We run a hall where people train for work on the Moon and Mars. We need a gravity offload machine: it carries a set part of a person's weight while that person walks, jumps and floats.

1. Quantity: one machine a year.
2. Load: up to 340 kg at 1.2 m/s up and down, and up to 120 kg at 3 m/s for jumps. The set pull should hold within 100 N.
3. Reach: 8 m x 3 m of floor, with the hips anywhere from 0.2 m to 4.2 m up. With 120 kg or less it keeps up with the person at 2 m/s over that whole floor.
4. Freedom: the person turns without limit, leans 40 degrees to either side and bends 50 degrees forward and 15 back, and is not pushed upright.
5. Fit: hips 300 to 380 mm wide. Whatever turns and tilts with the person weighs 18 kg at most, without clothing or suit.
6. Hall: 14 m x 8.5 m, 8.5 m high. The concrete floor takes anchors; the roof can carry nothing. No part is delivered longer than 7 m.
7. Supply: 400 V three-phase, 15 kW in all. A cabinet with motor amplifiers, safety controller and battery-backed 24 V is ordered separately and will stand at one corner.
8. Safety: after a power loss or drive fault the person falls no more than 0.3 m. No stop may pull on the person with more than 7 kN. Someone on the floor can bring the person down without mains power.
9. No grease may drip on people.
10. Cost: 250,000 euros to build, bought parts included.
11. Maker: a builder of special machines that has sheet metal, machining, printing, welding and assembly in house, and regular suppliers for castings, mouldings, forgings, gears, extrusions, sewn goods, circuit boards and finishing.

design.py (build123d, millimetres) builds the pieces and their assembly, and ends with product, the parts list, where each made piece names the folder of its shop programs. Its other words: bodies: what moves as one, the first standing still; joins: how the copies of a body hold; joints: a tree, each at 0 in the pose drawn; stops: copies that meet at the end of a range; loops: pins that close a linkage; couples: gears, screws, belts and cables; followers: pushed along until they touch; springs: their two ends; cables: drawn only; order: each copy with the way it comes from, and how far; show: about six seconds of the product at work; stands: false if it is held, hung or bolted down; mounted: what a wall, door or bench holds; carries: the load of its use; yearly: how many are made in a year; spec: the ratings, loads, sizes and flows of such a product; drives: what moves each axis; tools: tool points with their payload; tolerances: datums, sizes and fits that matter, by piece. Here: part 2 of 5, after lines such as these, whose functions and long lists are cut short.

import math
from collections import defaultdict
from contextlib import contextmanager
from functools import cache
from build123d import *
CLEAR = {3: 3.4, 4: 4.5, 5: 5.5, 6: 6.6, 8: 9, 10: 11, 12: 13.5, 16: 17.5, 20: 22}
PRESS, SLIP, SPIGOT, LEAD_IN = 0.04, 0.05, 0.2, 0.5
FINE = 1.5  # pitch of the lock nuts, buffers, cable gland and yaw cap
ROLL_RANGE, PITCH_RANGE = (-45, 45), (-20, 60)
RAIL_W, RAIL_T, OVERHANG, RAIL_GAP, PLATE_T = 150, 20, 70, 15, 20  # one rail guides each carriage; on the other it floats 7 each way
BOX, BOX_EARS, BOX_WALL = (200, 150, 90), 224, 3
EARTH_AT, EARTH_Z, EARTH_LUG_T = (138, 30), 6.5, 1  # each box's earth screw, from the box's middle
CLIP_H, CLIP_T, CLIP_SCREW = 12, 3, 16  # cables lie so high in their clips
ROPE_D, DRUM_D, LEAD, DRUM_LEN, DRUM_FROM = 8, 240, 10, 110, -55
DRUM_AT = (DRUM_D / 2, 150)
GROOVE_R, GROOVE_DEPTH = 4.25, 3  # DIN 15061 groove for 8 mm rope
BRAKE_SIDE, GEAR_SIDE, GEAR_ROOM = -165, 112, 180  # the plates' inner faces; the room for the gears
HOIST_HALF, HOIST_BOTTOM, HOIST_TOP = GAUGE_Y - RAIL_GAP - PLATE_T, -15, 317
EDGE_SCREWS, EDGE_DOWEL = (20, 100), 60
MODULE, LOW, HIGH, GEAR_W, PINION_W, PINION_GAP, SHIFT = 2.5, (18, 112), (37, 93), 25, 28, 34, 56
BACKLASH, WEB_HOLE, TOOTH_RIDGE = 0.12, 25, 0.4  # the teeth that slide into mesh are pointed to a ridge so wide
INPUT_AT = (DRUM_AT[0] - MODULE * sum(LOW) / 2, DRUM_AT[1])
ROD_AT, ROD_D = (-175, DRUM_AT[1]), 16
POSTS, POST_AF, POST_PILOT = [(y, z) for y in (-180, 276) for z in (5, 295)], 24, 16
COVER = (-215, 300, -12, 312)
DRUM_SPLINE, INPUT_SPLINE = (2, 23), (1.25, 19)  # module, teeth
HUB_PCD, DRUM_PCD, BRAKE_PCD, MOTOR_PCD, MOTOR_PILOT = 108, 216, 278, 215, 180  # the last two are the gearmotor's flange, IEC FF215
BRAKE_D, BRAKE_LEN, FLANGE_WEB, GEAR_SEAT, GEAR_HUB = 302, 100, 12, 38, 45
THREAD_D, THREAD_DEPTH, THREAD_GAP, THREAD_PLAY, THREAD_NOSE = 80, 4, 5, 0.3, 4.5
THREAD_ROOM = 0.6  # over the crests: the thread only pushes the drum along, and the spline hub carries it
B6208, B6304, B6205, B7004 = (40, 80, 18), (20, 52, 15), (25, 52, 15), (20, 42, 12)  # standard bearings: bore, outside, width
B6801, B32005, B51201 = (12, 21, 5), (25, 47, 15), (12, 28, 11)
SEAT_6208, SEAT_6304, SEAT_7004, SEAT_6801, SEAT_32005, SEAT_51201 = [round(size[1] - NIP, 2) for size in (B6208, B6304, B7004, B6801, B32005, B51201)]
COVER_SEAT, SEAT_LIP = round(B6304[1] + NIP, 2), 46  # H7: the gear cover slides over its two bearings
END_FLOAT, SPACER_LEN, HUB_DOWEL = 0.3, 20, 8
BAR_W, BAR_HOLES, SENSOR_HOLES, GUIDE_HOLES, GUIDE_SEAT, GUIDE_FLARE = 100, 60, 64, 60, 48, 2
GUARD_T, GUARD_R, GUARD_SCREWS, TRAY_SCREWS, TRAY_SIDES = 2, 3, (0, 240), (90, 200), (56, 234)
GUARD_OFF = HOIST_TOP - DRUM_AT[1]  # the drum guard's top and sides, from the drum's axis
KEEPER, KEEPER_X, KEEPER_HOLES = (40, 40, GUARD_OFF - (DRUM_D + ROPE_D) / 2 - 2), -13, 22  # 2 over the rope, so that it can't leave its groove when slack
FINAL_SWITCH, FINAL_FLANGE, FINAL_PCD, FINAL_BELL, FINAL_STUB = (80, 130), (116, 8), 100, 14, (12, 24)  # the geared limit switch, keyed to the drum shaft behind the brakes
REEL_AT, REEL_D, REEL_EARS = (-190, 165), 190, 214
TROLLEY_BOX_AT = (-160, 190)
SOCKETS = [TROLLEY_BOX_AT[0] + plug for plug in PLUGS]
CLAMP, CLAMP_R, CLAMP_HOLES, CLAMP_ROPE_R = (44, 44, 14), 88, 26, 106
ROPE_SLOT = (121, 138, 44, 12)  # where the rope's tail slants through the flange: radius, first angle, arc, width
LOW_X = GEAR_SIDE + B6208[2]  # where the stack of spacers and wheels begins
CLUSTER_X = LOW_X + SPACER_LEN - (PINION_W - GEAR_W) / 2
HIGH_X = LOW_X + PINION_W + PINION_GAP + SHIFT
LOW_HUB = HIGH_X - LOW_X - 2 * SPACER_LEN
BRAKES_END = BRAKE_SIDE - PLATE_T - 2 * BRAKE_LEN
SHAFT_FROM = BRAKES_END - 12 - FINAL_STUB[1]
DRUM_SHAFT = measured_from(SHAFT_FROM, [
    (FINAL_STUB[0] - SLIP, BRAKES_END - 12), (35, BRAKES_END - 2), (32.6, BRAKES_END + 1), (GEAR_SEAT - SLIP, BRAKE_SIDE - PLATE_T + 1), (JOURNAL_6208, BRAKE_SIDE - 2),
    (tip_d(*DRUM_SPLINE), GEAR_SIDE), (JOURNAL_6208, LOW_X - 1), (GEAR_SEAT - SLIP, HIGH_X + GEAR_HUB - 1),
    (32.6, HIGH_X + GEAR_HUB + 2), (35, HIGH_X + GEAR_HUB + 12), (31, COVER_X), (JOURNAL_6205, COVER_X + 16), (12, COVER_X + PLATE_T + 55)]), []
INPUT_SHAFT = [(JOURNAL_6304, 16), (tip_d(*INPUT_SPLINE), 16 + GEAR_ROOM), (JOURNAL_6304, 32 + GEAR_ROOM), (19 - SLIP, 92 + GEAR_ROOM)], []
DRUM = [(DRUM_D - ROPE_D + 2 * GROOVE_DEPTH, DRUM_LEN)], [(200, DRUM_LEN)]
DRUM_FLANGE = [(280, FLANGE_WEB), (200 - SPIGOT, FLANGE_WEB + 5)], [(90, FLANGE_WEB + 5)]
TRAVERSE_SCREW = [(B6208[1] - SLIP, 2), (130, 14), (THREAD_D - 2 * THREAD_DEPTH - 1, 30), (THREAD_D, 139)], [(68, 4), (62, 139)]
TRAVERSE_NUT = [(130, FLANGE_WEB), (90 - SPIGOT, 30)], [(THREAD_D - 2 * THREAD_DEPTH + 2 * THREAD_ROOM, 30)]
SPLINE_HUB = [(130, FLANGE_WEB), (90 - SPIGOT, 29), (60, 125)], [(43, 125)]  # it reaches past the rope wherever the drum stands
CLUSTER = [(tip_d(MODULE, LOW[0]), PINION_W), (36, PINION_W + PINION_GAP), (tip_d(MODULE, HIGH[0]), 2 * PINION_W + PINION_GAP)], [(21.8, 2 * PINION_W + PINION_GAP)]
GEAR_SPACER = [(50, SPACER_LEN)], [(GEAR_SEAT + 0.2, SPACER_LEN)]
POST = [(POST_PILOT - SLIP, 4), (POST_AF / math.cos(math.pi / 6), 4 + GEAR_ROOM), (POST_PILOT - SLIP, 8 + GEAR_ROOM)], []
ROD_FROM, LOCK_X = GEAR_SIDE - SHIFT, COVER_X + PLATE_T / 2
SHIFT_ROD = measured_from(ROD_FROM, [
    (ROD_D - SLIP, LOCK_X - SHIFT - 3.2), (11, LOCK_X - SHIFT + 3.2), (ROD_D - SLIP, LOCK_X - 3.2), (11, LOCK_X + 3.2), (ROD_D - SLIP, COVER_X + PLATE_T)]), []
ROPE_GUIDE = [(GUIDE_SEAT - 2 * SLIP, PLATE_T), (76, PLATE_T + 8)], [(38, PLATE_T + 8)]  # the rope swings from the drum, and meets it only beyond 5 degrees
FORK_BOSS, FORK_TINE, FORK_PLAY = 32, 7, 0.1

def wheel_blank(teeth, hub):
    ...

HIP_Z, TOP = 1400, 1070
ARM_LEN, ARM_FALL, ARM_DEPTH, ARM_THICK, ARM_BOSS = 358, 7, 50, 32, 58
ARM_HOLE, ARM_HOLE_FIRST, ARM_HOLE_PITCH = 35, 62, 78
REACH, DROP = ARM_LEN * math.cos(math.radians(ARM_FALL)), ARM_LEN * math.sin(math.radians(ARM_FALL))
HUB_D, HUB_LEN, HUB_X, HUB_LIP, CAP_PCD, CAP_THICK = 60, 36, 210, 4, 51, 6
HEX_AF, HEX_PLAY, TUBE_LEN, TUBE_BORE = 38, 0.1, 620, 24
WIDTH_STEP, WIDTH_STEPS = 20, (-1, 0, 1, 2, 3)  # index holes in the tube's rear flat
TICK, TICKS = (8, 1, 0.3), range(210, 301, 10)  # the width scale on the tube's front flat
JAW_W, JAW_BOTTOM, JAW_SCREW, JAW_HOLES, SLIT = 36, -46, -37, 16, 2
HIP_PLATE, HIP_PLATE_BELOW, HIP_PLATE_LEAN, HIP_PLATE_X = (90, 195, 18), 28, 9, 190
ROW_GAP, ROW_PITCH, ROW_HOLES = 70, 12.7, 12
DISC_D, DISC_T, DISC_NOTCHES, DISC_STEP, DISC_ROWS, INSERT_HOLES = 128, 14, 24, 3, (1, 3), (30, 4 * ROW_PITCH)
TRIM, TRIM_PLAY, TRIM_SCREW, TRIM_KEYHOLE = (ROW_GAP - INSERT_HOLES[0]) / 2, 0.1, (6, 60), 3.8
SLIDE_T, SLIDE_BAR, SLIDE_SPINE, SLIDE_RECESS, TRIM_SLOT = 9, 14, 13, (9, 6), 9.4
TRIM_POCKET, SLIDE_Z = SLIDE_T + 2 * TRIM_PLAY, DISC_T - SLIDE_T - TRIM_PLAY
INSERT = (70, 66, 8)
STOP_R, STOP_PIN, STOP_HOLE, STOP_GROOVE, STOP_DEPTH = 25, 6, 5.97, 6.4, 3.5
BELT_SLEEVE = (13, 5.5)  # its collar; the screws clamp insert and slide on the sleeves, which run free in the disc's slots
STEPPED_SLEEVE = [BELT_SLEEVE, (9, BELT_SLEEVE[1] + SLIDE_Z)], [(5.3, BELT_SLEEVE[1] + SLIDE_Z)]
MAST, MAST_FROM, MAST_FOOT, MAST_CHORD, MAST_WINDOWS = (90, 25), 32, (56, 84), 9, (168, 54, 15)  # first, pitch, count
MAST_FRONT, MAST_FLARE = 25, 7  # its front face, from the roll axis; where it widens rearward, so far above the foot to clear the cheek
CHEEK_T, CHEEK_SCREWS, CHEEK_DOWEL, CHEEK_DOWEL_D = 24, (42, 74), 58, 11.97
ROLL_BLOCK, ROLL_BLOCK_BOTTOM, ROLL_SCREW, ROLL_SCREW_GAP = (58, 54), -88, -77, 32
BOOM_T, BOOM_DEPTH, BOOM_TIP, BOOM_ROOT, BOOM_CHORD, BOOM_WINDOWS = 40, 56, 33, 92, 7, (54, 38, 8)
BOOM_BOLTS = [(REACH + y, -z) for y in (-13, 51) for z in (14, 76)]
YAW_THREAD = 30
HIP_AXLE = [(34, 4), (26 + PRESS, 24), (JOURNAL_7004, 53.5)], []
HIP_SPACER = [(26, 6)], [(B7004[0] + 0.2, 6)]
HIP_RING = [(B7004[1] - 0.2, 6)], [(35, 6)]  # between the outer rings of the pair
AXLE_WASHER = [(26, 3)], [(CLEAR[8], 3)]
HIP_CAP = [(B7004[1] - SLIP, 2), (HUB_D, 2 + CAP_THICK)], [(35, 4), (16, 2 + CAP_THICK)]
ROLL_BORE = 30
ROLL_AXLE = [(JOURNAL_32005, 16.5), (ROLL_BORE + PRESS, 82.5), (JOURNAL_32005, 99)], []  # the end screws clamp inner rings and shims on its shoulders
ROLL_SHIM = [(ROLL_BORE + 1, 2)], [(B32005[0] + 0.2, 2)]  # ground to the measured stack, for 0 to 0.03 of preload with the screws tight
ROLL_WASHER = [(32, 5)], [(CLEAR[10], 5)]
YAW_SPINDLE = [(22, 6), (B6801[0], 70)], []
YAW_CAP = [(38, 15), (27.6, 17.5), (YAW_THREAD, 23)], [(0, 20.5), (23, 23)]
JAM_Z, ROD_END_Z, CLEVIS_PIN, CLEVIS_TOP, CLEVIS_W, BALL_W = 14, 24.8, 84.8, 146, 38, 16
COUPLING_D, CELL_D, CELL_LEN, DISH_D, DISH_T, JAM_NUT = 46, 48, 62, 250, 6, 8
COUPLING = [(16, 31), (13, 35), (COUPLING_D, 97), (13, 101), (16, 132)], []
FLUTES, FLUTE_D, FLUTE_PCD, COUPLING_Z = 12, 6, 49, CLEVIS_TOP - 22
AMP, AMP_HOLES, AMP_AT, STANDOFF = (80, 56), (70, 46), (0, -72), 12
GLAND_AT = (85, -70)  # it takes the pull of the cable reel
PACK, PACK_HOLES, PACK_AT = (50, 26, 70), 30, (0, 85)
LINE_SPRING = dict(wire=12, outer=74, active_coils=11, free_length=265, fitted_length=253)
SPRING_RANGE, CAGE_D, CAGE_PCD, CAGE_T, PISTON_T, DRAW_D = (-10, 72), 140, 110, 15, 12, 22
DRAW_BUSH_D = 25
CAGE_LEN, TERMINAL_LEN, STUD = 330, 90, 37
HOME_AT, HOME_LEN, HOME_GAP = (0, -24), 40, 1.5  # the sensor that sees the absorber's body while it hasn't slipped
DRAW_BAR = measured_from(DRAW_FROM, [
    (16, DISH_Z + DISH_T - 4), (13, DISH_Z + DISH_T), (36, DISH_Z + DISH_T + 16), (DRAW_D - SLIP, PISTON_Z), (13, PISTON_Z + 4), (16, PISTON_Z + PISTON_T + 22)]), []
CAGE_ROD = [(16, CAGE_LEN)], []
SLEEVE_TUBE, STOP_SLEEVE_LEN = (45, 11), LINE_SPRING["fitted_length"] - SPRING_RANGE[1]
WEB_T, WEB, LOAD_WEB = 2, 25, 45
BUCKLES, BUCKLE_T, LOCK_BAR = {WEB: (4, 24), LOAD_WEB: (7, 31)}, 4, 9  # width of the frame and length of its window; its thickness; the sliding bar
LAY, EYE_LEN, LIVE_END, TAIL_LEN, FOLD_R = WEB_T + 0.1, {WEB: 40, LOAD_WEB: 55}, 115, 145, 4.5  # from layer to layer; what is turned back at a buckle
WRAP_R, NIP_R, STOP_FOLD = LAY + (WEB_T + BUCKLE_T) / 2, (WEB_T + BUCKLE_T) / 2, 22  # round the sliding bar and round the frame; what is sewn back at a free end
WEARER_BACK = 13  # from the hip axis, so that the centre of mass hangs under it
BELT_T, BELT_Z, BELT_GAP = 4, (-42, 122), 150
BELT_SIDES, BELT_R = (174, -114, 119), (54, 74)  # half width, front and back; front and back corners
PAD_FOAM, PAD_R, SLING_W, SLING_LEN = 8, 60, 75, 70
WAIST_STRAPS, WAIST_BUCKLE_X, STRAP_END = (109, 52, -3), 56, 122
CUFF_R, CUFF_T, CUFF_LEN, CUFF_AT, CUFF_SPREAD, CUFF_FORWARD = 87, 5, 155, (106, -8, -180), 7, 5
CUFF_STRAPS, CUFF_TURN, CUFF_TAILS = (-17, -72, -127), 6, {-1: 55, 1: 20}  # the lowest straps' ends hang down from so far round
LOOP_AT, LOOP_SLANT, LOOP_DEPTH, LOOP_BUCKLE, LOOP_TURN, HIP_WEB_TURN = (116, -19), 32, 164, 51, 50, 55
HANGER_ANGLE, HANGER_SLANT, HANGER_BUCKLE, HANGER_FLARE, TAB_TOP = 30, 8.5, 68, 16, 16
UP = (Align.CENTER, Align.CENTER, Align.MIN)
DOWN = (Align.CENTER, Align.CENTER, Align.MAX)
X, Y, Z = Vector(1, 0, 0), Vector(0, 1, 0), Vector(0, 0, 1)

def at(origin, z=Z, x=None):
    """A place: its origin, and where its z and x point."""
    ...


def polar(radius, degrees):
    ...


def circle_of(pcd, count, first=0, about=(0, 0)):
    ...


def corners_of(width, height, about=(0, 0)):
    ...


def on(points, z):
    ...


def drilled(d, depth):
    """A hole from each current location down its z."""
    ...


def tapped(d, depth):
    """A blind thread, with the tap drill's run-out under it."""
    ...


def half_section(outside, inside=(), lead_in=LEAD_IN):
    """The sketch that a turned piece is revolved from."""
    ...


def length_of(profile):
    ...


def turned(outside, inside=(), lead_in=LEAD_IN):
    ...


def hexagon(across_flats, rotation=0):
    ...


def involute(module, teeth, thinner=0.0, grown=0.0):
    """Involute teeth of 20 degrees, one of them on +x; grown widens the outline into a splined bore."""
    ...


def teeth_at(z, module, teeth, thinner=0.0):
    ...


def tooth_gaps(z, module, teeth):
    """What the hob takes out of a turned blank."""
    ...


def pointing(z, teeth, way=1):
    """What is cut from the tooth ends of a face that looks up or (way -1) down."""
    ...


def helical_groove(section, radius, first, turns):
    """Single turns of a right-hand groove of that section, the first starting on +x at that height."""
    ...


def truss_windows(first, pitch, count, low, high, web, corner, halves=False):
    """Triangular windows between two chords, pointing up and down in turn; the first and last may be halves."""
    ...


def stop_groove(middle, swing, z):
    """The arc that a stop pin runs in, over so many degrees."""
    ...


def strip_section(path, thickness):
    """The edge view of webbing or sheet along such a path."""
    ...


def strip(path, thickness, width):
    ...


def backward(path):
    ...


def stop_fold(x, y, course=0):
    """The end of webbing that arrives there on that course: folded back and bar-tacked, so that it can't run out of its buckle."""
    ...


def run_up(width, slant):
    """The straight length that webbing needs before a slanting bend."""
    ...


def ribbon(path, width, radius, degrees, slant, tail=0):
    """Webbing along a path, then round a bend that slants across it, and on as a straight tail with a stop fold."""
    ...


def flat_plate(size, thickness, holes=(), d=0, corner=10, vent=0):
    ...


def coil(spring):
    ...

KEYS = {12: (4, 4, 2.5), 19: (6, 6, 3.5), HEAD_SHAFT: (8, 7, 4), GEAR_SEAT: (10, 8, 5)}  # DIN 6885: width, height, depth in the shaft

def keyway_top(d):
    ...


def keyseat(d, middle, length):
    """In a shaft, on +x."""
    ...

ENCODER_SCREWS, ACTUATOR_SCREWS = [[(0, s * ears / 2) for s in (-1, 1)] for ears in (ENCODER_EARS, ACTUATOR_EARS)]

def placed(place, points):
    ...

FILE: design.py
def hoist_plate(gear_side):
    with BuildPart() as part:
        with BuildSketch() as outline:
            Polygon((-HOIST_HALF, HOIST_BOTTOM), (HOIST_HALF, HOIST_BOTTOM), (HOIST_HALF, HOIST_TOP), (-HOIST_HALF, HOIST_TOP), align=None)
            fillet(outline.vertices(), 8)
        extrude(amount=PLATE_T)
        holes = [(SEAT_6208, PLATE_T, [DRUM_AT]), (CLEAR[8], PLATE_T, [(s * BAR_HOLES / 2, 0) for s in (-1, 1)]), (50, PLATE_T, [(-250, 30)])]
        if gear_side:
            holes += [(SEAT_6304, B6304[2], [INPUT_AT]), (SEAT_LIP, PLATE_T, [INPUT_AT]), (ROD_D, PLATE_T, [ROD_AT]), (POST_PILOT, 5, POSTS), (CLEAR[10], PLATE_T, POSTS)]
        else:
            holes += [(8, PLATE_T, circle_of(HUB_PCD, 4, 45, DRUM_AT)), (10, PLATE_T, circle_of(BRAKE_PCD, 6, 0, DRUM_AT)),
                      (6, PLATE_T, placed(Pos(*REEL_AT), [(0, s * REEL_EARS / 2) for s in (-1, 1)])),
                      (6, PLATE_T, placed(Pos(*TROLLEY_BOX_AT), [(-BOX_EARS / 2, 0), (BOX_EARS / 2, 0), (-EARTH_AT[0], EARTH_AT[1])]))]
        for d, depth, points in holes:
            with Locations(*on(points, PLATE_T)):
                drilled(d, depth)
        for s in (-1, 1):
            with Locations(*[at((s * HOIST_HALF, y, PLATE_T / 2), X * s) for y in EDGE_SCREWS]):
                tapped(10, 23)
            with Locations(at((s * HOIST_HALF, EDGE_DOWEL, PLATE_T / 2), X * s)):
                drilled(8, 16)
        on_top = [*GUARD_SCREWS, *[x + CLIP_SCREW for x in SOCKETS[:3]]]
        with Locations(*[at((x, HOIST_TOP, PLATE_T / 2), Y) for x in on_top], *[at((x, HOIST_BOTTOM, PLATE_T / 2), -Y) for x in TRAY_SCREWS]):
            tapped(5, 12)
    return part.part


def make_brake_plate():
    return hoist_plate(False)


def make_gear_plate():
    return hoist_plate(True)


def make_gear_cover():
    x0, x1, y0, y1 = COVER
    with BuildPart() as part:
        with BuildSketch():
            with Locations(((x0 + x1) / 2, (y0 + y1) / 2)):
                RectangleRounded(x1 - x0, y1 - y0, 8)
        extrude(amount=PLATE_T)
        for d, depth, points in ((COVER_SEAT, B6304[2] + END_FLOAT, [INPUT_AT]), (COVER_SEAT, B6205[2] + 1, [DRUM_AT]), (SEAT_LIP, PLATE_T, [INPUT_AT, DRUM_AT]),
                                 (ROD_D, PLATE_T, [ROD_AT]), (POST_PILOT, 5, POSTS), (CLEAR[10], PLATE_T, POSTS), (12, PLATE_T, circle_of(MOTOR_PCD, 4, 45, INPUT_AT)),
                                 (4, PLATE_T, placed(Pos(*DRUM_AT), ENCODER_SCREWS)), (5, PLATE_T, placed(Pos(*ROD_AT), ACTUATOR_SCREWS))):
            with Locations(*[at(p, -Z) for p in on(points, 0)]):
                drilled(d, depth)
        with Locations((*INPUT_AT, PLATE_T)):
            drilled(MOTOR_PILOT, 3)
        with Locations(at((x0, ROD_AT[1], PLATE_T / 2), -X)):
            tapped(12, 20)
            drilled(6.5, ROD_AT[0] - x0)  # for the shift lock's pin
    return part.part


POST_SCREWS = (34, GEAR_ROOM - 26)


def make_gear_post():
    with BuildPart() as part:
        revolve(half_section(*POST), Axis.Z)
        with BuildSketch():
            hexagon(POST_AF)
        extrude(amount=length_of(POST), mode=Mode.INTERSECT)
        with Locations(at((0, 0, 0), -Z), at((0, 0, length_of(POST)))):
            tapped(10, 22)
        with Locations(*[at((0, POST_AF / 2, z), Y) for z in POST_SCREWS]):
            tapped(5, 12)
    return part.part


def hood(left, right, leg):
    """The path of a sheet bent to a U, its inside face on y = 0."""
    r = GUARD_R + GUARD_T / 2
    return [(left - GUARD_T / 2, -leg, 0), (left + GUARD_R, -GUARD_R, -r), (right - GUARD_R, -GUARD_R, -r), (right + GUARD_T / 2, -leg, 0)]


POST_SPAN = POSTS[2][0] - POSTS[0][0]
GEAR_GUARD = hood(-POST_SPAN / 2 - 16, POST_SPAN / 2 + 16, (POSTS[1][1] - POSTS[0][1] + POST_AF) / 2 - 0.5)
GEAR_GUARD_HOLES = [(s * POST_SPAN / 2, z - length_of(POST) / 2) for s in (-1, 1) for z in POST_SCREWS]
DRUM_GUARD, DRIP_TRAY = hood(DRUM_AT[0] - GUARD_OFF, DRUM_AT[0] + GUARD_OFF, 250), hood(*TRAY_SIDES, 20)
DRUM_GUARD_W, DRUM_GUARD_X = GEAR_SIDE - BRAKE_SIDE - 4, (GEAR_SIDE + BRAKE_SIDE) / 2
KEEPERS = [Pos(DRUM_AT[0], -GUARD_OFF, KEEPER_X - DRUM_GUARD_X) * at(way * GUARD_OFF, way, Z) for way in (X, Y, -X)]  # in the drum guard
KEEPER_SCREWS = [(s * KEEPER_HOLES / 2, 0) for s in (-1, 1)]


def ear_holes(row):
    return [(x, s * (GEAR_SIDE - BRAKE_SIDE + PLATE_T) / 2) for x in row for s in (-1, 1)]


def make_gear_guard():
    with BuildPart() as part:
        extrude(strip_section(GEAR_GUARD, GUARD_T), amount=GEAR_ROOM / 2 - 0.5, both=True)
        with Locations(*[at((x, GUARD_T, z), Y) for x, z in GEAR_GUARD_HOLES]):
            drilled(CLEAR[5], GUARD_T)
    return part.part


def eared_hood(path, row):
    """It lies between the hoist's plates, with an ear on the edge of each."""
    with BuildPart() as part:
        extrude(strip_section(path, GUARD_T), amount=DRUM_GUARD_W / 2, both=True)
        with Locations((sum(row) / 2, GUARD_T / 2, 0)):
            Box(row[1] - row[0] + 40, GUARD_T, GEAR_SIDE - BRAKE_SIDE + 2 * PLATE_T)
        with Locations(*[at((x, GUARD_T, z), Y) for x, z in ear_holes(row)]):
            drilled(CLEAR[5], GUARD_T)
    return part.part


def make_drum_guard():
    with BuildPart() as part:
        add(eared_hood(DRUM_GUARD, GUARD_SCREWS))
        with Locations(*[keeper * Pos(x, y, GUARD_T) for keeper in KEEPERS for x, y in KEEPER_SCREWS]):
            drilled(CLEAR[5], GUARD_T)
    return part.part


def make_drip_tray():
    return eared_hood(DRIP_TRAY, TRAY_SCREWS)


def make_rope_keeper():
    with BuildPart() as part:
        Box(*KEEPER, align=DOWN)
        with Locations(*on(KEEPER_SCREWS, 0)):
            tapped(5, 18)
    return part.part


LOW_KEY, HIGH_KEY, BRAKE_KEY, INPUT_KEY = 70, 40, 80, 56
DRUM_SHAFT_KEYS = [((LOW_X + HIGH_X) / 2 - SHAFT_FROM, LOW_KEY), (HIGH_X + GEAR_HUB / 2 - SHAFT_FROM, HIGH_KEY),
                   *[(BRAKES_END - SHAFT_FROM + (k + 0.5) * BRAKE_LEN, BRAKE_KEY) for k in (0, 1)]]
FINAL_KEY = (FINAL_STUB[0], 11, 16)  # shaft, middle, length
INPUT_KEY_Z = length_of(INPUT_SHAFT) - INPUT_KEY / 2 - 3
SPLINE_PLAY = 0.15


def make_drum_shaft():
    start, end = DRUM_SHAFT[0][4][1], DRUM_SHAFT[0][5][1]
    with BuildPart() as part:
        revolve(half_section(*DRUM_SHAFT), Axis.Z)
        extrude(tooth_gaps(start, *DRUM_SPLINE), amount=end - start, dir=Z, mode=Mode.SUBTRACT)
        for middle, length in DRUM_SHAFT_KEYS:
            extrude(keyseat(GEAR_SEAT, middle, length), amount=10, mode=Mode.SUBTRACT)
        for middle, length in DRUM_SHAFT_KEYS[:2]:  # each wheel has a second key opposite
            extrude(keyseat(GEAR_SEAT, middle, length).rotate(Axis.Z, 180), amount=10, mode=Mode.SUBTRACT)
        extrude(keyseat(*FINAL_KEY), amount=10, mode=Mode.SUBTRACT)
    return part.part


def make_input_shaft():
    with BuildPart() as part:
        revolve(half_section(*INPUT_SHAFT), Axis.Z)
        extrude(tooth_gaps(INPUT_SHAFT[0][0][1], *INPUT_SPLINE), amount=GEAR_ROOM, dir=Z, mode=Mode.SUBTRACT)
        extrude(keyseat(19, INPUT_KEY_Z, INPUT_KEY), amount=10, mode=Mode.SUBTRACT)
    return part.part


WHEEL_CLAMPS = circle_of(96, 4)  # holes that hold a wheel on the mill, and take a puller


def gear_wheel(teeth, hub):
    with BuildPart() as part:
        extrude(teeth_at(hub - GEAR_W, MODULE, teeth, BACKLASH), amount=GEAR_W, dir=Z)
        Cylinder(wheel_blank(teeth, hub)[0][0][0] / 2, hub - GEAR_W, align=UP)
        with BuildSketch():
            Circle(GEAR_SEAT / 2)
            Rectangle(2 * keyway_top(GEAR_SEAT), KEYS[GEAR_SEAT][0])
            with PolarLocations(round(0.32 * MODULE * teeth), 12, 15):
                Circle(WEB_HOLE / 2)
            with Locations(*WHEEL_CLAMPS):
                Circle(CLEAR[6] / 2)
        extrude(amount=hub, mode=Mode.SUBTRACT)
        add(pointing(hub - GEAR_W, teeth, -1), mode=Mode.SUBTRACT)
    return part.part


def make_low_wheel():
    return gear_wheel(LOW[1], LOW_HUB)


def make_high_wheel():
    return gear_wheel(HIGH[1], GEAR_HUB)


def make_cluster_gear():
    with BuildPart() as part:
        Cylinder(CLUSTER[0][1][0] / 2, length_of(CLUSTER), align=UP)
        for teeth, z in ((LOW[0], 0), (HIGH[0], PINION_W + PINION_GAP)):
            extrude(teeth_at(z, MODULE, teeth, BACKLASH), amount=PINION_W, dir=Z)
        Cylinder(CLUSTER[1][0][0] / 2, length_of(CLUSTER), align=UP, mode=Mode.SUBTRACT)
        extrude(involute(*INPUT_SPLINE, grown=SPLINE_PLAY), amount=length_of(CLUSTER), dir=Z, mode=Mode.SUBTRACT)
        add(pointing(0, LOW[0], -1) + pointing(length_of(CLUSTER), HIGH[0]), mode=Mode.SUBTRACT)
    return part.part


def make_gear_spacer():
    return turned(*GEAR_SPACER)


def make_shift_rod():
    with BuildPart() as part:
        revolve(half_section(*SHIFT_ROD), Axis.Z)
        with Locations(at((0, 0, 0), -Z), at((0, 0, length_of(SHIFT_ROD)))):
            tapped(8, 16)
        with Locations(at((0, ROD_D / 2, NECK_X - ROD_FROM), Y)):
            drilled(5, ROD_D)
    return part.part


NECK_X = CLUSTER_X + PINION_W + PINION_GAP / 2


def make_shift_fork():
    """It straddles the neck between the two pinions: x toward it, z along the rod."""
    reach, slot = INPUT_AT[0] - ROD_AT[0], CLUSTER[0][1][0] + FORK_PLAY
    half, boss = slot / 2 + FORK_TINE, FORK_BOSS / 2
    with BuildPart() as part:
        with BuildSketch() as outline:
            Polygon((0, -boss), (boss, -boss), (reach - half, -half), (reach + 10, -half), (reach + 10, half), (reach - half, half), (boss, boss), (0, boss), align=None)
            fillet([v for v in outline.vertices() if 1 < v.X < reach], 20)
            Circle(boss)
            with Locations((reach + slot / 2, 0)):
                SlotCenterToCenter(slot, slot, mode=Mode.SUBTRACT)
            Circle(ROD_D / 2, mode=Mode.SUBTRACT)
        extrude(amount=(PINION_GAP - FORK_PLAY) / 2, both=True)
        with Locations(at((0, boss, 0), Y)):
            drilled(5, FORK_BOSS)
    return part.part


def make_drum():
    radius = (DRUM_D - ROPE_D) / 2 + GROOVE_R
    with BuildSketch(Plane.XZ) as groove:
        with Locations((radius, 0)):
            Circle(GROOVE_R)
    with BuildPart() as part:
        revolve(half_section(*DRUM), Axis.Z)
        for turn in helical_groove(groove.sketch, radius, -LEAD, DRUM_LEN // LEAD + 2):
            add(turn, mode=Mode.SUBTRACT)
        with Locations(*[at((x, y, z), Z * way) for x, y in circle_of(DRUM_PCD, 6) for z, way in ((0, -1), (DRUM_LEN, 1))]):
            tapped(8, 20)
    return part.part


CLAMP_HOLES_AT, HUB_DOWELS = [(s * CLAMP_HOLES / 2, CLAMP_R) for s in (-1, 1)], circle_of(HUB_PCD, 2)


def make_drum_flange():
    with BuildPart() as part:
        revolve(half_section(*DRUM_FLANGE), Axis.Z)
        for d, points in ((CLEAR[8], circle_of(DRUM_PCD, 6)), (8, circle_of(HUB_PCD, 4, 45) + CLAMP_HOLES_AT), (HUB_DOWEL, HUB_DOWELS)):
            with Locations(*on(points, length_of(DRUM_FLANGE))):
                drilled(d, length_of(DRUM_FLANGE))
        with BuildSketch():
            with BuildLine():
                arc = CenterArc((0, 0), *ROPE_SLOT[:3])
            SlotArc(arc, ROPE_SLOT[3])
        extrude(amount=FLANGE_WEB, mode=Mode.SUBTRACT)
    return part.part


def make_rope_clamp():
    """x along the rope, y outward from its screws."""
    with BuildPart() as part:
        with Locations((0, 4)):
            Box(*CLAMP, align=UP)
        with Locations((0, CLAMP_ROPE_R - CLAMP_R)):
            Box(CLAMP[0], ROPE_D + 0.5, ROPE_D - 1, align=UP, mode=Mode.SUBTRACT)
        with Locations(*[(s * CLAMP_HOLES / 2, 0, CLAMP[2]) for s in (-1, 1)]):
            drilled(CLEAR[8], CLAMP[2])
    return part.part


def square_groove(inner, outer, width):
    with BuildSketch(Plane.XZ) as sketch:
        with Locations(((inner + outer) / 2, 0)):
            Rectangle(outer - inner, width)
    return sketch.sketch


NIPPLE, GREASE_WAY = at((0, -SPLINE_HUB[0][0][0] / 2, FLANGE_WEB / 2), -Y, -Z), 3


def grease_way():
    """From a nipple in the rim of a flange to the bore."""
    with Locations(NIPPLE):
        tapped(6, 8)
        drilled(GREASE_WAY, -NIPPLE.position.Y)


SCREW_FROM, NUT_FROM, SCREW_GROOVE = BRAKE_SIDE - 2, DRUM_FROM - 2 * FLANGE_WEB, 19
NUT_GROOVE = (SCREW_FROM + SCREW_GROOVE + LEAD / 2 - NUT_FROM) % LEAD - LEAD


def make_traverse_screw():
    root = THREAD_D / 2 - THREAD_DEPTH
    with BuildPart() as part:
        revolve(half_section(*TRAVERSE_SCREW), Axis.Z)
        with Locations((0, 0, length_of(TRAVERSE_SCREW) - THREAD_NOSE)):
            Cylinder(THREAD_D, THREAD_NOSE, align=UP, mode=Mode.SUBTRACT)
            Cone(THREAD_D / 2, THREAD_D / 2 - THREAD_NOSE, THREAD_NOSE, align=UP)
            Cylinder(TRAVERSE_SCREW[1][-1][0] / 2, THREAD_NOSE, align=UP, mode=Mode.SUBTRACT)
        for turn in helical_groove(square_groove(root, THREAD_D / 2 + 1, THREAD_GAP), root, SCREW_GROOVE, 14):
            add(turn, mode=Mode.SUBTRACT)
        with Locations(*on(circle_of(HUB_PCD, 4, 45), 14)):
            drilled(CLEAR[8], 14)
    return part.part


def make_traverse_nut():
    root = THREAD_D / 2 + THREAD_ROOM
    with BuildPart() as part:
        revolve(half_section(*TRAVERSE_NUT), Axis.Z)
        for turn in helical_groove(square_groove(TRAVERSE_NUT[1][0][0] / 2 - 1, root, THREAD_GAP + 2 * THREAD_PLAY), root, NUT_GROOVE - LEAD, 5):
            add(turn, mode=Mode.SUBTRACT)
        with Locations(*on(circle_of(HUB_PCD, 4, 45), FLANGE_WEB)):
            drilled(CLEAR[8], FLANGE_WEB)
        grease_way()
    return part.part


def make_spline_hub():
    with BuildPart() as part:
        revolve(half_section(*SPLINE_HUB), Axis.Z)
        extrude(involute(*DRUM_SPLINE, grown=SPLINE_PLAY), amount=length_of(SPLINE_HUB), dir=Z, mode=Mode.SUBTRACT)
        for d, points in ((CLEAR[8], circle_of(HUB_PCD, 4, 45)), (HUB_DOWEL, HUB_DOWELS)):
            with Locations(*on(points, FLANGE_WEB)):
                drilled(d, FLANGE_WEB)
        grease_way()
    return part.part


GUIDE_SCREWS = [(s * GUIDE_HOLES / 2, 0) for s in (-1, 1)]


def make_sensor_bar():
    with BuildPart() as part:
        with Locations(((BRAKE_SIDE + GEAR_SIDE) / 2, 0, 0)):
            Box(GEAR_SIDE - BRAKE_SIDE, BAR_W, PLATE_T)
        for d, points in ((GUIDE_SEAT, [(0, 0)]), (5, corners_of(SENSOR_HOLES, SENSOR_HOLES) + GUIDE_SCREWS)):
            with Locations(*on(points, PLATE_T / 2)):
                drilled(d, PLATE_T)
        with Locations(*[at((x, s * BAR_HOLES / 2, 0), X * way) for x, way in ((BRAKE_SIDE, -1), (GEAR_SIDE, 1)) for s in (-1, 1)]):
            tapped(8, 18)
    return part.part


def make_rope_guide():
    with BuildPart() as part:
        revolve(half_section(*ROPE_GUIDE, GUIDE_FLARE), Axis.Z)
        with Locations(*on(GUIDE_SCREWS, length_of(ROPE_GUIDE))):
            drilled(CLEAR[5], length_of(ROPE_GUIDE) - PLATE_T)
    return part.part


# ================================================================ the line
def cage_plate(thickness, middle, rods, *more):
    with BuildPart() as part:
        Cylinder(CAGE_D / 2, thickness, align=UP)
        for d, points in ((middle, [(0, 0)]), (rods, circle_of(CAGE_PCD, 3, 90)), *more):
            with Locations(*on(points, thickness)):
                drilled(d, thickness)
    return part.part


def make_cage_top():
    return cage_plate(CAGE_T, CLEAR[16], CLEAR[10], (CLEAR[8], [HOME_AT]))


def make_cage_bottom():
    return cage_plate(CAGE_T, DRAW_BUSH_D, CLEAR[10])


def make_piston():
    return cage_plate(PISTON_T, 16.5, 16.5)


def make_cage_rod():
    with BuildPart() as part:
        revolve(half_section(*CAGE_ROD), Axis.Z)
        with Locations(at((0, 0, 0), -Z), at((0, 0, CAGE_LEN))):
            tapped(10, 22)
    return part.part


def make_draw_bar():
    return turned(*DRAW_BAR)


def make_stop_sleeve():
    d, wall = SLEEVE_TUBE
    return turned([(d, STOP_SLEEVE_LEN)], [(d - 2 * wall, STOP_SLEEVE_LEN)], 0)


def make_line_spring():
    return coil(LINE_SPRING)


DISH_WINDOWS = [(s * 78, 0) for s in (-1, 1)]


def make_sensor_plate():
    with BuildPart() as part:
        Cylinder(DISH_D / 2, DISH_T, align=UP)
        for d, points in ((16.5, [(0, 0)]), (60, DISH_WINDOWS), (12, [GLAND_AT]), (CLEAR[3], corners_of(*AMP_HOLES, AMP_AT)),
                          (CLEAR[4], [(s * PACK_HOLES / 2, PACK_AT[1]) for s in (-1, 1)])):
            with Locations(*on(points, DISH_T)):
                drilled(d, DISH_T)
    return part.part


BOARD_T, BOARD_CORNER = 1.6, 3


def circuit_board(size, holes):
    return flat_plate(size, BOARD_T, corners_of(*holes), 3.2, corner=BOARD_CORNER)


def make_amplifier_board():
    return circuit_board(AMP, AMP_HOLES)


RELAY_BOARD, RELAY_HOLES = (130, 90), (118, 78)
RELAY_PLUGS = {"supply": (-54, 0), "control": (-1, 0), "lock": (9, 0), "branches": (-12, 0), "brake 1": (54, 20), "brake 2": (54, -20)}


def make_brake_board():
    return circuit_board(RELAY_BOARD, RELAY_HOLES)

def make_coupling():
    with BuildPart() as part:
        revolve(half_section(*COUPLING), Axis.Z)
        with BuildSketch():
            with PolarLocations(FLUTE_PCD / 2, FLUTES):
                Circle(FLUTE_D / 2)
        extrude(amount=length_of(COUPLING), mode=Mode.SUBTRACT)
    return part.part


CLEVIS_LEN, CLEVIS_THROAT, CLEVIS_GAP = CLEVIS_TOP - CLEVIS_PIN, 21, BALL_W + 0.1


def make_clevis():
    """x up the line, z along its pin."""
    with BuildPart() as part:
        with BuildSketch():
            Circle(CLEVIS_W / 2)
            Rectangle(CLEVIS_LEN, CLEVIS_W, align=(Align.MIN, Align.CENTER))
            Circle(6.05, mode=Mode.SUBTRACT)
        extrude(amount=CLEVIS_W / 2, both=True)
        with Locations((CLEVIS_THROAT, 0, 0)):
            Box(2 * CLEVIS_W, CLEVIS_W, CLEVIS_GAP, align=(Align.MAX, Align.CENTER, Align.CENTER), mode=Mode.SUBTRACT)
        with Locations(at((CLEVIS_LEN, 0, 0), X)):
            tapped(16, 26)
    return part.part


# ================================================================ gimbal
BOOM_END, FORK_FROM, FORK_W = REACH + MAST[0] - MAST_FRONT - 3, REACH - MAST_FRONT - 0.2, MAST[1] + 0.1
YAW_BORES = [(YAW_THREAD, 10), (YAW_THREAD - FINE, 12.5), (SEAT_51201, 23), (SEAT_6801, 29), (16, BOOM_TIP)]  # from below


def make_top_arm():
    """x back from the yaw axis, y up from its top face."""
    with BuildPart() as part:
        with BuildSketch() as outline:
            Polygon((-BOOM_T / 2, 0), (-BOOM_T / 2, -BOOM_TIP), (24, -BOOM_TIP), (68, -BOOM_DEPTH), (262, -BOOM_DEPTH), (308, -BOOM_ROOT), (BOOM_END, -BOOM_ROOT), (BOOM_END, 0), align=None)
            fillet([v for v in outline.vertices() if 0 < v.X < BOOM_END - 1], 12)
            fillet([v for v in outline.vertices() if v.X > BOOM_END - 1], 4)
            add(truss_windows(*BOOM_WINDOWS, BOOM_CHORD - BOOM_DEPTH, -BOOM_CHORD, 6, 4.5, halves=True), mode=Mode.SUBTRACT)
        extrude(amount=BOOM_T / 2, both=True)
        with Locations((FORK_FROM, 0, 0)):
            Box(MAST[0], 2 * BOOM_ROOT, FORK_W, align=(Align.MIN, Align.CENTER, Align.CENTER), mode=Mode.SUBTRACT)
        with Locations(*on(BOOM_BOLTS, BOOM_T / 2)):
            drilled(8.1, BOOM_T)
        with Locations(at((0, -BOOM_TIP, 0), -Y)):
            for d, depth in YAW_BORES:
                drilled(d, depth)
    return part.part


SOCKET_DEPTH = 5


def make_yaw_spindle():
    with BuildPart() as part:
        revolve(half_section(*YAW_SPINDLE), Axis.Z)
        with BuildSketch():
            hexagon(6)  # for a key, while the rod end is locked
        extrude(amount=SOCKET_DEPTH, mode=Mode.SUBTRACT)
        with Locations(at((0, 0, 0), -Z)):
            drilled(5.9, SOCKET_DEPTH + 2)
    return part.part


def make_yaw_cap():
    with BuildPart() as part:
        revolve(half_section(*YAW_CAP), Axis.Z)
        with Locations(*[at((s * 12, 0, 0), -Z) for s in (-1, 1)]):
            drilled(4, 5)  # for a pin spanner
    return part.part


def make_mast():
    """x up from the roll axis, y fore and aft."""
    front, rear, foot, flare = -MAST_FRONT, MAST[0] - MAST_FRONT, MAST_FOOT[0] / 2, MAST_FOOT[1] + MAST_FLARE
    with BuildPart() as part:
        with BuildSketch() as outline:
            Polygon((MAST_FROM, -foot), (MAST_FOOT[1], -foot), (MAST_FOOT[1] + 12, front), (TOP, front), (TOP, rear), (flare + rear - foot, rear), (flare, foot), (MAST_FROM, foot), align=None)
            fillet([v for v in outline.vertices() if 1 < v.X - MAST_FOOT[1] < 13], 12)
            add(truss_windows(*MAST_WINDOWS, front + MAST_CHORD, rear - MAST_CHORD, 8, 4.5), mode=Mode.SUBTRACT)
        extrude(amount=MAST[1] / 2, both=True)
        with Locations(*[(TOP + z, y - REACH, MAST[1] / 2) for y, z in BOOM_BOLTS]):
            drilled(8.1, MAST[1])
        for s in (-1, 1):
            with Locations(*[at((x, s * foot, 0), Y * s) for x in CHEEK_SCREWS]):
                tapped(8, 19)
        with Locations(at((CHEEK_DOWEL, foot, 0), Y)):
            drilled(CHEEK_DOWEL_D, 2 * foot)
    return part.part


def make_roll_cheek():
    """y up the mast, z away from it."""
    with BuildPart() as part:
        with BuildSketch() as outline:
            Circle(HUB_D / 2)
            Rectangle(MAST[1] + 3, MAST_FOOT[1] + 1, align=(Align.CENTER, Align.MIN))
            fillet([v for v in outline.vertices() if 1 < v.Y < HUB_D / 2], 10)
            fillet(outline.vertices().group_by(Axis.Y)[-1], 3)
        extrude(amount=CHEEK_T)
        screws = [(0, y) for y in CHEEK_SCREWS]
        for d, depth, points in ((SEAT_32005, B32005[2] + 2, [(0, 0)]), (40, CHEEK_T, [(0, 0)]), (14, 8, screws), (CLEAR[8], CHEEK_T, screws), (CHEEK_DOWEL_D, CHEEK_T, [(0, CHEEK_DOWEL)])):
            with Locations(*on(points, CHEEK_T)):
                drilled(d, depth)
        extrude(stop_groove(-90, ROLL_RANGE[1] - ROLL_RANGE[0], 0), amount=STOP_DEPTH, mode=Mode.SUBTRACT)
    return part.part


ROLL_SLIT = -(HEX_AF + HEX_PLAY) / math.sqrt(3) * math.sin(math.radians(ARM_FALL))


def make_roll_block():
    """In the gimbal's own axes, about the middle of the roll axle."""
    wide, long = ROLL_BLOCK
    with BuildPart() as part:
        with BuildSketch(Plane.XZ) as outline:
            Circle(wide / 2)
            Rectangle(wide, -ROLL_BLOCK_BOTTOM, align=(Align.CENTER, Align.MAX))
            fillet(outline.vertices().group_by(Axis.Y)[0], 4)
            Circle(ROLL_BORE / 2, mode=Mode.SUBTRACT)
        extrude(amount=long / 2, both=True)
        with BuildSketch(Plane.YZ):
            with Locations((0, -DROP)):
                hexagon(HEX_AF + HEX_PLAY, 30 - ARM_FALL)
            with Locations((ROLL_SLIT, ROLL_BLOCK_BOTTOM)):
                Rectangle(SLIT, -DROP - ROLL_BLOCK_BOTTOM, align=(Align.CENTER, Align.MIN))
        extrude(amount=wide / 2, both=True, mode=Mode.SUBTRACT)
        with Locations(*[at((0, s * long / 2, -STOP_R), Y * s) for s in (-1, 1)]):
            drilled(STOP_HOLE, 12)
        with Locations(*[at((s * ROLL_SCREW_GAP / 2, long / 2, ROLL_SCREW), Y) for s in (-1, 1)]):
            drilled(8, long)
            drilled(CLEAR[8], long / 2 - ROLL_SLIT)
    return part.part


def make_roll_axle():
    with BuildPart() as part:
        revolve(half_section(*ROLL_AXLE), Axis.Z)
        with Locations(at((0, 0, 0), -Z), at((0, 0, length_of(ROLL_AXLE)))):
            tapped(10, 20)
    return part.part


def make_roll_shim():
    return turned(*ROLL_SHIM, 0)


def make_roll_washer():
    return turned(*ROLL_WASHER)


def make_axle_washer():
    return turned(*AXLE_WASHER)


ARM_MIDDLE = HUB_LEN - ARM_THICK / 2


def make_cross_tube():
    """Along z, its rear flat on +y."""
    with BuildPart() as part:
        with BuildSketch():
            hexagon(HEX_AF)
            Circle(TUBE_BORE / 2, mode=Mode.SUBTRACT)
        extrude(amount=TUBE_LEN / 2, both=True)
        with Locations(*[at((0, HEX_AF / 2, s * (HUB_X + ARM_MIDDLE + k * WIDTH_STEP)), Y) for s in (-1, 1) for k in WIDTH_STEPS]):
            drilled(CLEAR[6], HEX_AF / 2)
        with BuildSketch(Plane.XZ.offset(HEX_AF / 2)):
            with Locations(*[(-TICK[0] / 2 - 2, s * z) for s in (-1, 1) for z in TICKS]):
                SlotOverall(*TICK[:2])
        extrude(amount=-TICK[2], mode=Mode.SUBTRACT)
    return part.part


ARM_END = ARM_LEN + ARM_BOSS / 2
PITCH_STOP = 90 + ARM_FALL - HIP_PLATE_LEAN  # the stop pin stands above the axle


def side_arm(hand):
    """x back from the hip axis, z outward; y is up on the left arm and down on the right."""
    with BuildPart() as part:
        with BuildSketch(Plane.XY.offset(HUB_LIP)) as outline:
            half, boss, jaw = ARM_DEPTH / 2, ARM_BOSS / 2, JAW_W / 2
            Polygon((0, -half), (ARM_LEN - jaw, -half), (ARM_LEN - jaw, JAW_BOTTOM), (ARM_LEN + jaw, JAW_BOTTOM), (ARM_LEN + jaw, -26), (ARM_END, -17),
                    (ARM_END, 17), (ARM_LEN + 8, boss), (ARM_LEN - 16, boss), (ARM_LEN - 36, half), (0, half), align=None)
            fillet([v for v in outline.vertices() if v.X > 1 and v.Y > JAW_BOTTOM + 1], 9)
            Circle(HUB_D / 2)
            fillet([v for v in outline.vertices() if 1 < v.X < HUB_D / 2], 10)
        extrude(amount=ARM_THICK)
        Cylinder(HUB_D / 2, HUB_LEN, align=UP)
        with BuildSketch():
            with Locations(*[(ARM_HOLE_FIRST + k * ARM_HOLE_PITCH, 0) for k in range(4)]):
                Circle(ARM_HOLE / 2)
            with Locations((ARM_LEN, 0)):
                hexagon(HEX_AF + HEX_PLAY, 30)
                Rectangle(SLIT, -JAW_BOTTOM, align=(Align.CENTER, Align.MAX))
        extrude(amount=HUB_LEN, mode=Mode.SUBTRACT)
        with Locations((0, 0, HUB_LEN)):
            drilled(SEAT_7004, HUB_LEN - HUB_LIP)
            drilled(35, HUB_LEN)
        with Locations(*on(circle_of(CAP_PCD, 4, 45 + ARM_FALL), HUB_LEN)):
            tapped(3, 8)
        with Locations(*[at((ARM_LEN + JAW_W / 2, JAW_SCREW, ARM_MIDDLE + s * JAW_HOLES / 2), X) for s in (-1, 1)]):
            drilled(6, JAW_W)
            drilled(CLEAR[6], JAW_W / 2)
        with Locations(at((ARM_END, 0, ARM_MIDDLE), X)):
            drilled(6, ARM_BOSS / 2)
        extrude(stop_groove(PITCH_STOP + sum(PITCH_RANGE) / 2, PITCH_RANGE[1] - PITCH_RANGE[0], 0), amount=STOP_DEPTH, mode=Mode.SUBTRACT)
        if hand < 0:
            mirror(about=Plane.XZ, mode=Mode.REPLACE)
    return part.part


def make_left_side_arm():
    return side_arm(1)


def make_right_side_arm():
    return side_arm(-1)


def make_hip_axle():
    with BuildPart() as part:
        revolve(half_section(*HIP_AXLE), Axis.Z)
        with Locations((0, 0, length_of(HIP_AXLE))):
            tapped(8, 16)
    return part.part


def make_hip_spacer():
    return turned(*HIP_SPACER)


def make_hip_ring():
    return turned(*HIP_RING)


def make_hip_cap():
    with BuildPart() as part:
        revolve(half_section(*HIP_CAP), Axis.Z)
        with Locations(*on(circle_of(CAP_PCD, 4, 45), length_of(HIP_CAP))):
            drilled(CLEAR[3], CAP_THICK)
    return part.part


def make_hip_plate():
    """y up from the axle, z outward."""
    wide, high, thick = HIP_PLATE
    with BuildPart() as part:
        with BuildSketch():
            with Locations((0, high / 2 - HIP_PLATE_BELOW)):
                RectangleRounded(wide, high, 12)
        extrude(amount=thick)
        with BuildSketch():
            with Locations((0, 96)):
                RectangleRounded(46, 114, 12)
        extrude(amount=10, mode=Mode.SUBTRACT)
        with Locations(at((0, 0, 0), -Z)):
            drilled(35, HIP_AXLE[0][0][1])
            drilled(26, thick)
        with Locations(*[(s * ROW_GAP / 2, (k + 1) * ROW_PITCH, thick) for s in (-1, 1) for k in range(ROW_HOLES)]):
            drilled(CLEAR[5], thick)
            drilled(9, 5.5)
        with Locations((0, STOP_R, thick)):
            drilled(STOP_HOLE, 15)
    return part.part


DISC_SCREWS = [(s * ROW_GAP / 2, k * ROW_PITCH) for s in (-1, 1) for k in DISC_ROWS]
DISC_CENTRE = polar(DISC_STEP * ROW_PITCH, 90 - HIP_PLATE_LEAN)  # back and up from the hip axis
BELT_HOLES = [tuple(Vector(*p).rotate(Axis.Z, -HIP_PLATE_LEAN))[:2] for p in corners_of(*INSERT_HOLES)]


def make_index_disc():
    with BuildPart() as part:
        with BuildSketch():
            Circle(DISC_D / 2)
            with PolarLocations(DISC_D / 2 + 1, DISC_NOTCHES):
                Circle(5.5, mode=Mode.SUBTRACT)
        extrude(amount=DISC_T)
        with Locations(*on(DISC_SCREWS, DISC_T)):
            drilled(5, DISC_T)
        with BuildSketch(Plane.XY.offset(DISC_T)):
            with GridLocations(0, INSERT_HOLES[1], 1, 2):
                SlotCenterToCenter(INSERT_HOLES[0] + 2 * TRIM, SLIDE_BAR + TRIM_PLAY)
            Rectangle(TRIM_SCREW[1] + TRIM_PLAY, INSERT_HOLES[1])
        extrude(amount=-TRIM_POCKET, mode=Mode.SUBTRACT)
        with BuildSketch():
            with GridLocations(0, INSERT_HOLES[1], 1, 2):
                SlotCenterToCenter(INSERT_HOLES[0] + 2 * TRIM, TRIM_SLOT)
        extrude(amount=DISC_T, mode=Mode.SUBTRACT)
        with Locations(at((DISC_D / 2, 0, SLIDE_Z + SLIDE_T / 2), X)):
            drilled(TRIM_KEYHOLE, DISC_D / 2)
    return part.part


def make_trim_slide():
    with BuildPart() as part:
        with BuildSketch() as outline:
            with GridLocations(0, INSERT_HOLES[1], 1, 2):
                SlotCenterToCenter(INSERT_HOLES[0], SLIDE_BAR)
            Rectangle(SLIDE_SPINE, INSERT_HOLES[1])
            fillet([v for v in outline.vertices() if abs(v.X) < SLIDE_SPINE], 3.5)
        extrude(amount=SLIDE_T)
        with Locations(*on(corners_of(*INSERT_HOLES), SLIDE_T)):
            drilled(CLEAR[5], SLIDE_T)
            drilled(*SLIDE_RECESS)
        with Locations(at((SLIDE_SPINE / 2, 0, SLIDE_T / 2), X)):
            drilled(TRIM_SCREW[0], SLIDE_SPINE)
    return part.part


def make_belt_sleeve():
    return turned(*STEPPED_SLEEVE, 0)


def make_belt_insert():
    return flat_plate(INSERT[:2], INSERT[2], corners_of(*INSERT_HOLES), 5, corner=6)


# ================================================================ harness
def belt_path(half, front, back, front_r, back_r):
    left = [(BELT_GAP / 2, front, 0), (half - front_r, front + front_r, front_r), (half - back_r, back - back_r, back_r)]
    return left + [(-x, y, radius) for x, y, radius in left[::-1]]


INSERT_X = HIP_PLATE_X - DISC_T - BELT_SLEEVE[1] - INSERT[2]  # its inner face, which sling and pad cover
ON_BELT, IN_BELT = (BELT_T + WEB_T) / 2, (BELT_T + PAD_FOAM) / 2
PAD_SIDES = (INSERT_X - WEB_T - PAD_FOAM / 2, BELT_SIDES[1] + IN_BELT, BELT_SIDES[2] - IN_BELT)
BELT_PATH, PAD_PATH = belt_path(*BELT_SIDES, *BELT_R), belt_path(*PAD_SIDES, PAD_R, PAD_R)
BELT_H = BELT_Z[1] - BELT_Z[0]
PAD_H = BELT_H - 6
FRONT, BACK, OVER_CUFF = BELT_SIDES[1] - ON_BELT, BELT_SIDES[2] + ON_BELT, CUFF_R + (CUFF_T + WEB_T) / 2


def cuff_place(side):
    return Pos(side * CUFF_AT[0], *CUFF_AT[1:]) * Rot(-CUFF_FORWARD, -side * CUFF_SPREAD, side * CUFF_TURN)


def loop_place(side):
    along = Vector(-side * math.sin(math.radians(LOOP_SLANT)), 0, -math.cos(math.radians(LOOP_SLANT)))
    return at((side * LOOP_AT[0], 0, LOOP_AT[1]), along.cross(Y), along)


def hanger_place(side):
    """On the belt's front corner: x down to the cuff, y into the body."""
    (x, y, radius), (out, forward) = BELT_PATH[1], polar(1, HANGER_ANGLE)
    outward = Vector(side * out, -forward, 0)
    return at(Vector(side * x, y, 0) + outward * (radius + ON_BELT), Z.cross(outward), -Z) * Rot(0, -side * HANGER_SLANT, 0)


def sewn_eye(x, y, webbing=WEB):
    """Webbing that runs toward +x at height y goes round the near end of a buckle at x; the doubled length is box-stitched."""
    eye = x - BUCKLES[webbing][1] / 2 - WRAP_R + WEB_T / 2
    return [(eye, y - WRAP_R, -WRAP_R), (eye - 12, y - LAY - NIP_R, NIP_R), (eye - EYE_LEN[webbing], y - LAY, 0)]


def locked_bar(webbing):
    """Where the load has drawn the sliding bar, from the buckle's middle."""
    return BUCKLES[webbing][1] / 2 - (WEB_T - 0.1) - LOCK_BAR / 2


def live_end(x, y, webbing=WEB):
    """Webbing that runs toward -x goes round the sliding bar and back out under the frame. Its pull draws the bar against the frame, which bites the tail."""
    return [(x + locked_bar(webbing), y - WRAP_R, WRAP_R), (x + (BUCKLES[webbing][1] + BUCKLE_T) / 2, y - WRAP_R, -NIP_R)]


def cuff_strap_path(end, stopped=False):
    """From its sewn eye once round the cuff and through the buckle; the live end lies on it for so many degrees."""
    y, upper = -OVER_CUFF - 0.1, OVER_CUFF + LAY
    eye = [sewn_eye(0, y)[0], (*polar(upper + NIP_R + 0.1, -107), NIP_R), (0, 0, -upper), (*polar(upper + 0.1, -125), 0)]
    tip = polar(upper + 0.1, end - 90)
    return [*backward(eye), (0, 0, -OVER_CUFF), *live_end(0, y), (0, 0, upper), *(stop_fold(*tip, end) if stopped else [(*tip, 0)])]


def hanger_path():
    """Up over the cuff's three straps, and through the buckle under the belt."""
    top, bottom = [Vector(*placed(hanger_place(1).inverse() * cuff_place(1), [(0, 0, z)])[0]) for z in (0, CUFF_STRAPS[-1] - WEB / 2)]
    outward, bend = (bottom - top).normalized().cross(Z), 60
    end, knee = bottom + outward * (OVER_CUFF + WEB_T), top + outward * (OVER_CUFF + WEB_T + bend)
    return [(end.X, end.Y, 0), (knee.X, knee.Y, bend), *live_end(HANGER_BUCKLE, 0), *stop_fold(HANGER_BUCKLE + LIVE_END, -HANGER_FLARE, -8)]


def before_corner(corner):
    """How far down its slant the load webbing begins to run up to a corner of the belt."""
    return (LOOP_AT[0] - corner[0]) / math.sin(math.radians(LOOP_SLANT)) + run_up(LOAD_WEB, 90 - LOOP_SLANT)


CUFF_SEAM = Vector(*polar(CUFF_R, 94)) + Vector(*polar(5.5, 4))
CUFF_PATH, CUFF_STRAP_PATH = [(CUFF_SEAM.X, CUFF_SEAM.Y, 0), (0, 0, CUFF_R), (-CUFF_SEAM.X, CUFF_SEAM.Y, 0)], cuff_strap_path(80, stopped=True)
WAIST_PATH = [(-STRAP_END, FRONT, 0), *sewn_eye(WAIST_BUCKLE_X, FRONT)]
TAB_PATH, HANGER_PATH = [(-TAB_TOP, 0, 0), *sewn_eye(HANGER_BUCKLE, 0)], hanger_path()
HIP_WEB_PATH = backward([(before_corner(BELT_PATH[1]), FRONT, 0), *sewn_eye(LOOP_BUCKLE, FRONT, LOAD_WEB)])
LOOP_END = [*live_end(LOOP_BUCKLE, FRONT, LOAD_WEB), *stop_fold(LOOP_BUCKLE + LIVE_END, FRONT - LAY)]
LOOP_PATH = [*backward(LOOP_END), (LOOP_DEPTH - 60, FRONT + 60, 60), (LOOP_DEPTH - 80, BACK - 80, 80), (before_corner(BELT_PATH[2]), BACK, 0)]
SLING_GAP = BELT_SIDES[0] - ON_BELT - INSERT_X + WEB_T / 2
SLING_PATH = [(-SLING_LEN, 0, 0), (INSERT[1] / 2, SLING_GAP / 2, SLING_GAP / 2), (-INSERT[1] / 2, SLING_GAP - 3, 3), (-INSERT[1] / 2 - 10, LAY + 3, -3), (-SLING_LEN, LAY, 0)]

# Webbing that ends aslant: path, width, then the last bend's radius, angle and slant, and the tail beyond it.
STRAP_TAIL = ([(STRAP_END, FRONT, 0), *live_end(WAIST_BUCKLE_X, FRONT), (WAIST_BUCKLE_X + 18, FRONT - LAY, 0)], WEB, -FOLD_R, 169, -41, TAIL_LEN)
KNEE_STRAPS = {side: (cuff_strap_path(end), WEB, -FOLD_R, 180, side * 45, TAIL_LEN) for side, end in CUFF_TAILS.items()}
HIP_WEBS = {side: (HIP_WEB_PATH, LOAD_WEB, -BELT_R[0] - ON_BELT, HIP_WEB_TURN, side * (LOOP_SLANT - 90)) for side in (-1, 1)}
LEG_LOOPS = {side: (LOOP_PATH, LOAD_WEB, BELT_R[1] + ON_BELT, LOOP_TURN, side * (LOOP_SLANT - 90)) for side in (-1, 1)}


def make_waist_belt():
    with BuildPart() as part:
        extrude(strip_section(BELT_PATH, BELT_T), amount=BELT_H / 2, both=True)
        with Locations(*[at((0, DISC_CENTRE[0] - WEARER_BACK + y, DISC_CENTRE[1] + z - sum(BELT_Z) / 2), X) for y, z in BELT_HOLES]):
            Cylinder(BELT_SLEEVE[0] / 2 + 0.1, 2 * HIP_PLATE_X, mode=Mode.SUBTRACT)
    return part.part


def make_belt_pad():
    return strip(PAD_PATH, PAD_FOAM, PAD_H)


def make_insert_sling():
    with BuildPart() as part:  # the belt hangs by it from the top of the insert
        extrude(strip_section(SLING_PATH, WEB_T), amount=SLING_W / 2, both=True)
        with Locations(*[at((x, WEB_T / 2, z), Y) for z, x in corners_of(*INSERT_HOLES)]):
            drilled(BELT_SLEEVE[0] + 0.2, WEB_T)
    return part.part


def make_waist_strap():
    return strip(WAIST_PATH, WEB_T, WEB)


def make_strap_tail():
    return ribbon(*STRAP_TAIL)


def make_thigh_cuff():
    return strip(CUFF_PATH, CUFF_T, CUFF_LEN)


def make_cuff_strap():
    return strip(CUFF_STRAP_PATH, WEB_T, WEB)


def make_left_knee_strap():
    return ribbon(*KNEE_STRAPS[1])


def make_right_knee_strap():
    return ribbon(*KNEE_STRAPS[-1])


def make_hanger_tab():
    return strip(TAB_PATH, WEB_T, WEB)


def make_cuff_hanger():
    return strip(HANGER_PATH, WEB_T, WEB)


def make_left_hip_web():
    return ribbon(*HIP_WEBS[1])


def make_right_hip_web():
    return ribbon(*HIP_WEBS[-1])


def make_left_leg_loop():
    return ribbon(*LEG_LOOPS[1])


def make_right_leg_loop():
    return ribbon(*LEG_LOOPS[-1])


# ================================================================ bought: buckles
def buckle_frame(webbing):
    bar, window = BUCKLES[webbing]
    with BuildPart() as part:
        with BuildSketch():
            RectangleRounded(window + 2 * bar, webbing + 2 + 2 * bar, bar + 1)
            RectangleRounded(window, webbing + 2, 1, mode=Mode.SUBTRACT)
        extrude(amount=BUCKLE_T / 2, both=True)
        fillet(part.edges().filter_by(Plane.XY), BUCKLE_T / 2 - 0.1)
    return part.part


def buckle_bar(webbing):
    """Its forked ends ride on the frame's sides."""
    bar, window = BUCKLES[webbing]
    with BuildPart() as part:
        Cylinder(LOCK_BAR / 2, webbing + 2 + 2 * bar, rotation=(90, 0, 0))
        with GridLocations(0, webbing + 2 + bar, 1, 2):
            Box(window, bar + SLIP, BUCKLE_T + SLIP, mode=Mode.SUBTRACT)
    return part.part


# ================================================================ bought: fasteners, bearings, keys
def socket(across_flats, top, depth):
    with BuildSketch(Plane.XY.offset(top - depth)) as sketch:
        hexagon(across_flats)
    extrude(sketch.sketch, amount=depth, mode=Mode.SUBTRACT)


@cache
def cap_screw(d, length):
    head, key = {3: (5.5, 2.5), 4: (7, 3), 5: (8.5, 4), 6: (10, 5), 8: (13, 6), 10: (16, 8), 12: (18, 10)}[d]
    with BuildPart() as part:
        Cylinder(d / 2, length, align=DOWN)
        Cylinder(head / 2, d, align=UP)
        socket(key, d, 0.55 * d)
    return part.part


@cache
def button_screw(d, length):
    head, key = {3: (5.7, 2), 5: (9.5, 3), 6: (10.5, 4), 8: (14, 5), 10: (17.5, 6)}[d]
    high = 0.55 * d
    with BuildPart() as part:
        with BuildSketch(Plane.XZ):
            with BuildLine():
                Polyline((0.2 * head, high), (0, high), (0, -length), (d / 2, -length), (d / 2, 0), (head / 2, 0), (head / 2, 0.15 * high))
                RadiusArc((0.2 * head, high), (head / 2, 0.15 * high), 0.6 * head)
            make_face()
        revolve(axis=Axis.Z)
        socket(0.9 * key, high, 0.6 * high)
    return part.part


SPANNER = {6: 10, 8: 13, 10: 16, 12: 18, 16: 24, 20: 30}


@cache
def hex_bolt(d, length):
    with BuildPart() as part:
        with BuildSketch():
            hexagon(SPANNER[d])
        extrude(amount=0.625 * d)
        Cylinder(d / 2, length, align=DOWN)
    return part.part


@cache
def nut(d, locking=False, thin=False):
    high = d / 2 if thin else {6: 5.2, 8: 6.8, 10: 8.4, 12: 10.8, 16: 14.8, 20: 18}[d]
    with BuildPart() as part:
        with BuildSketch():
            hexagon(SPANNER[d])
        extrude(amount=high)
        if locking:
            Cylinder(0.46 * SPANNER[d], high + 0.3 * d, align=UP)
        Cylinder(d / 2, 2 * d, align=UP, mode=Mode.SUBTRACT)
    return part.part
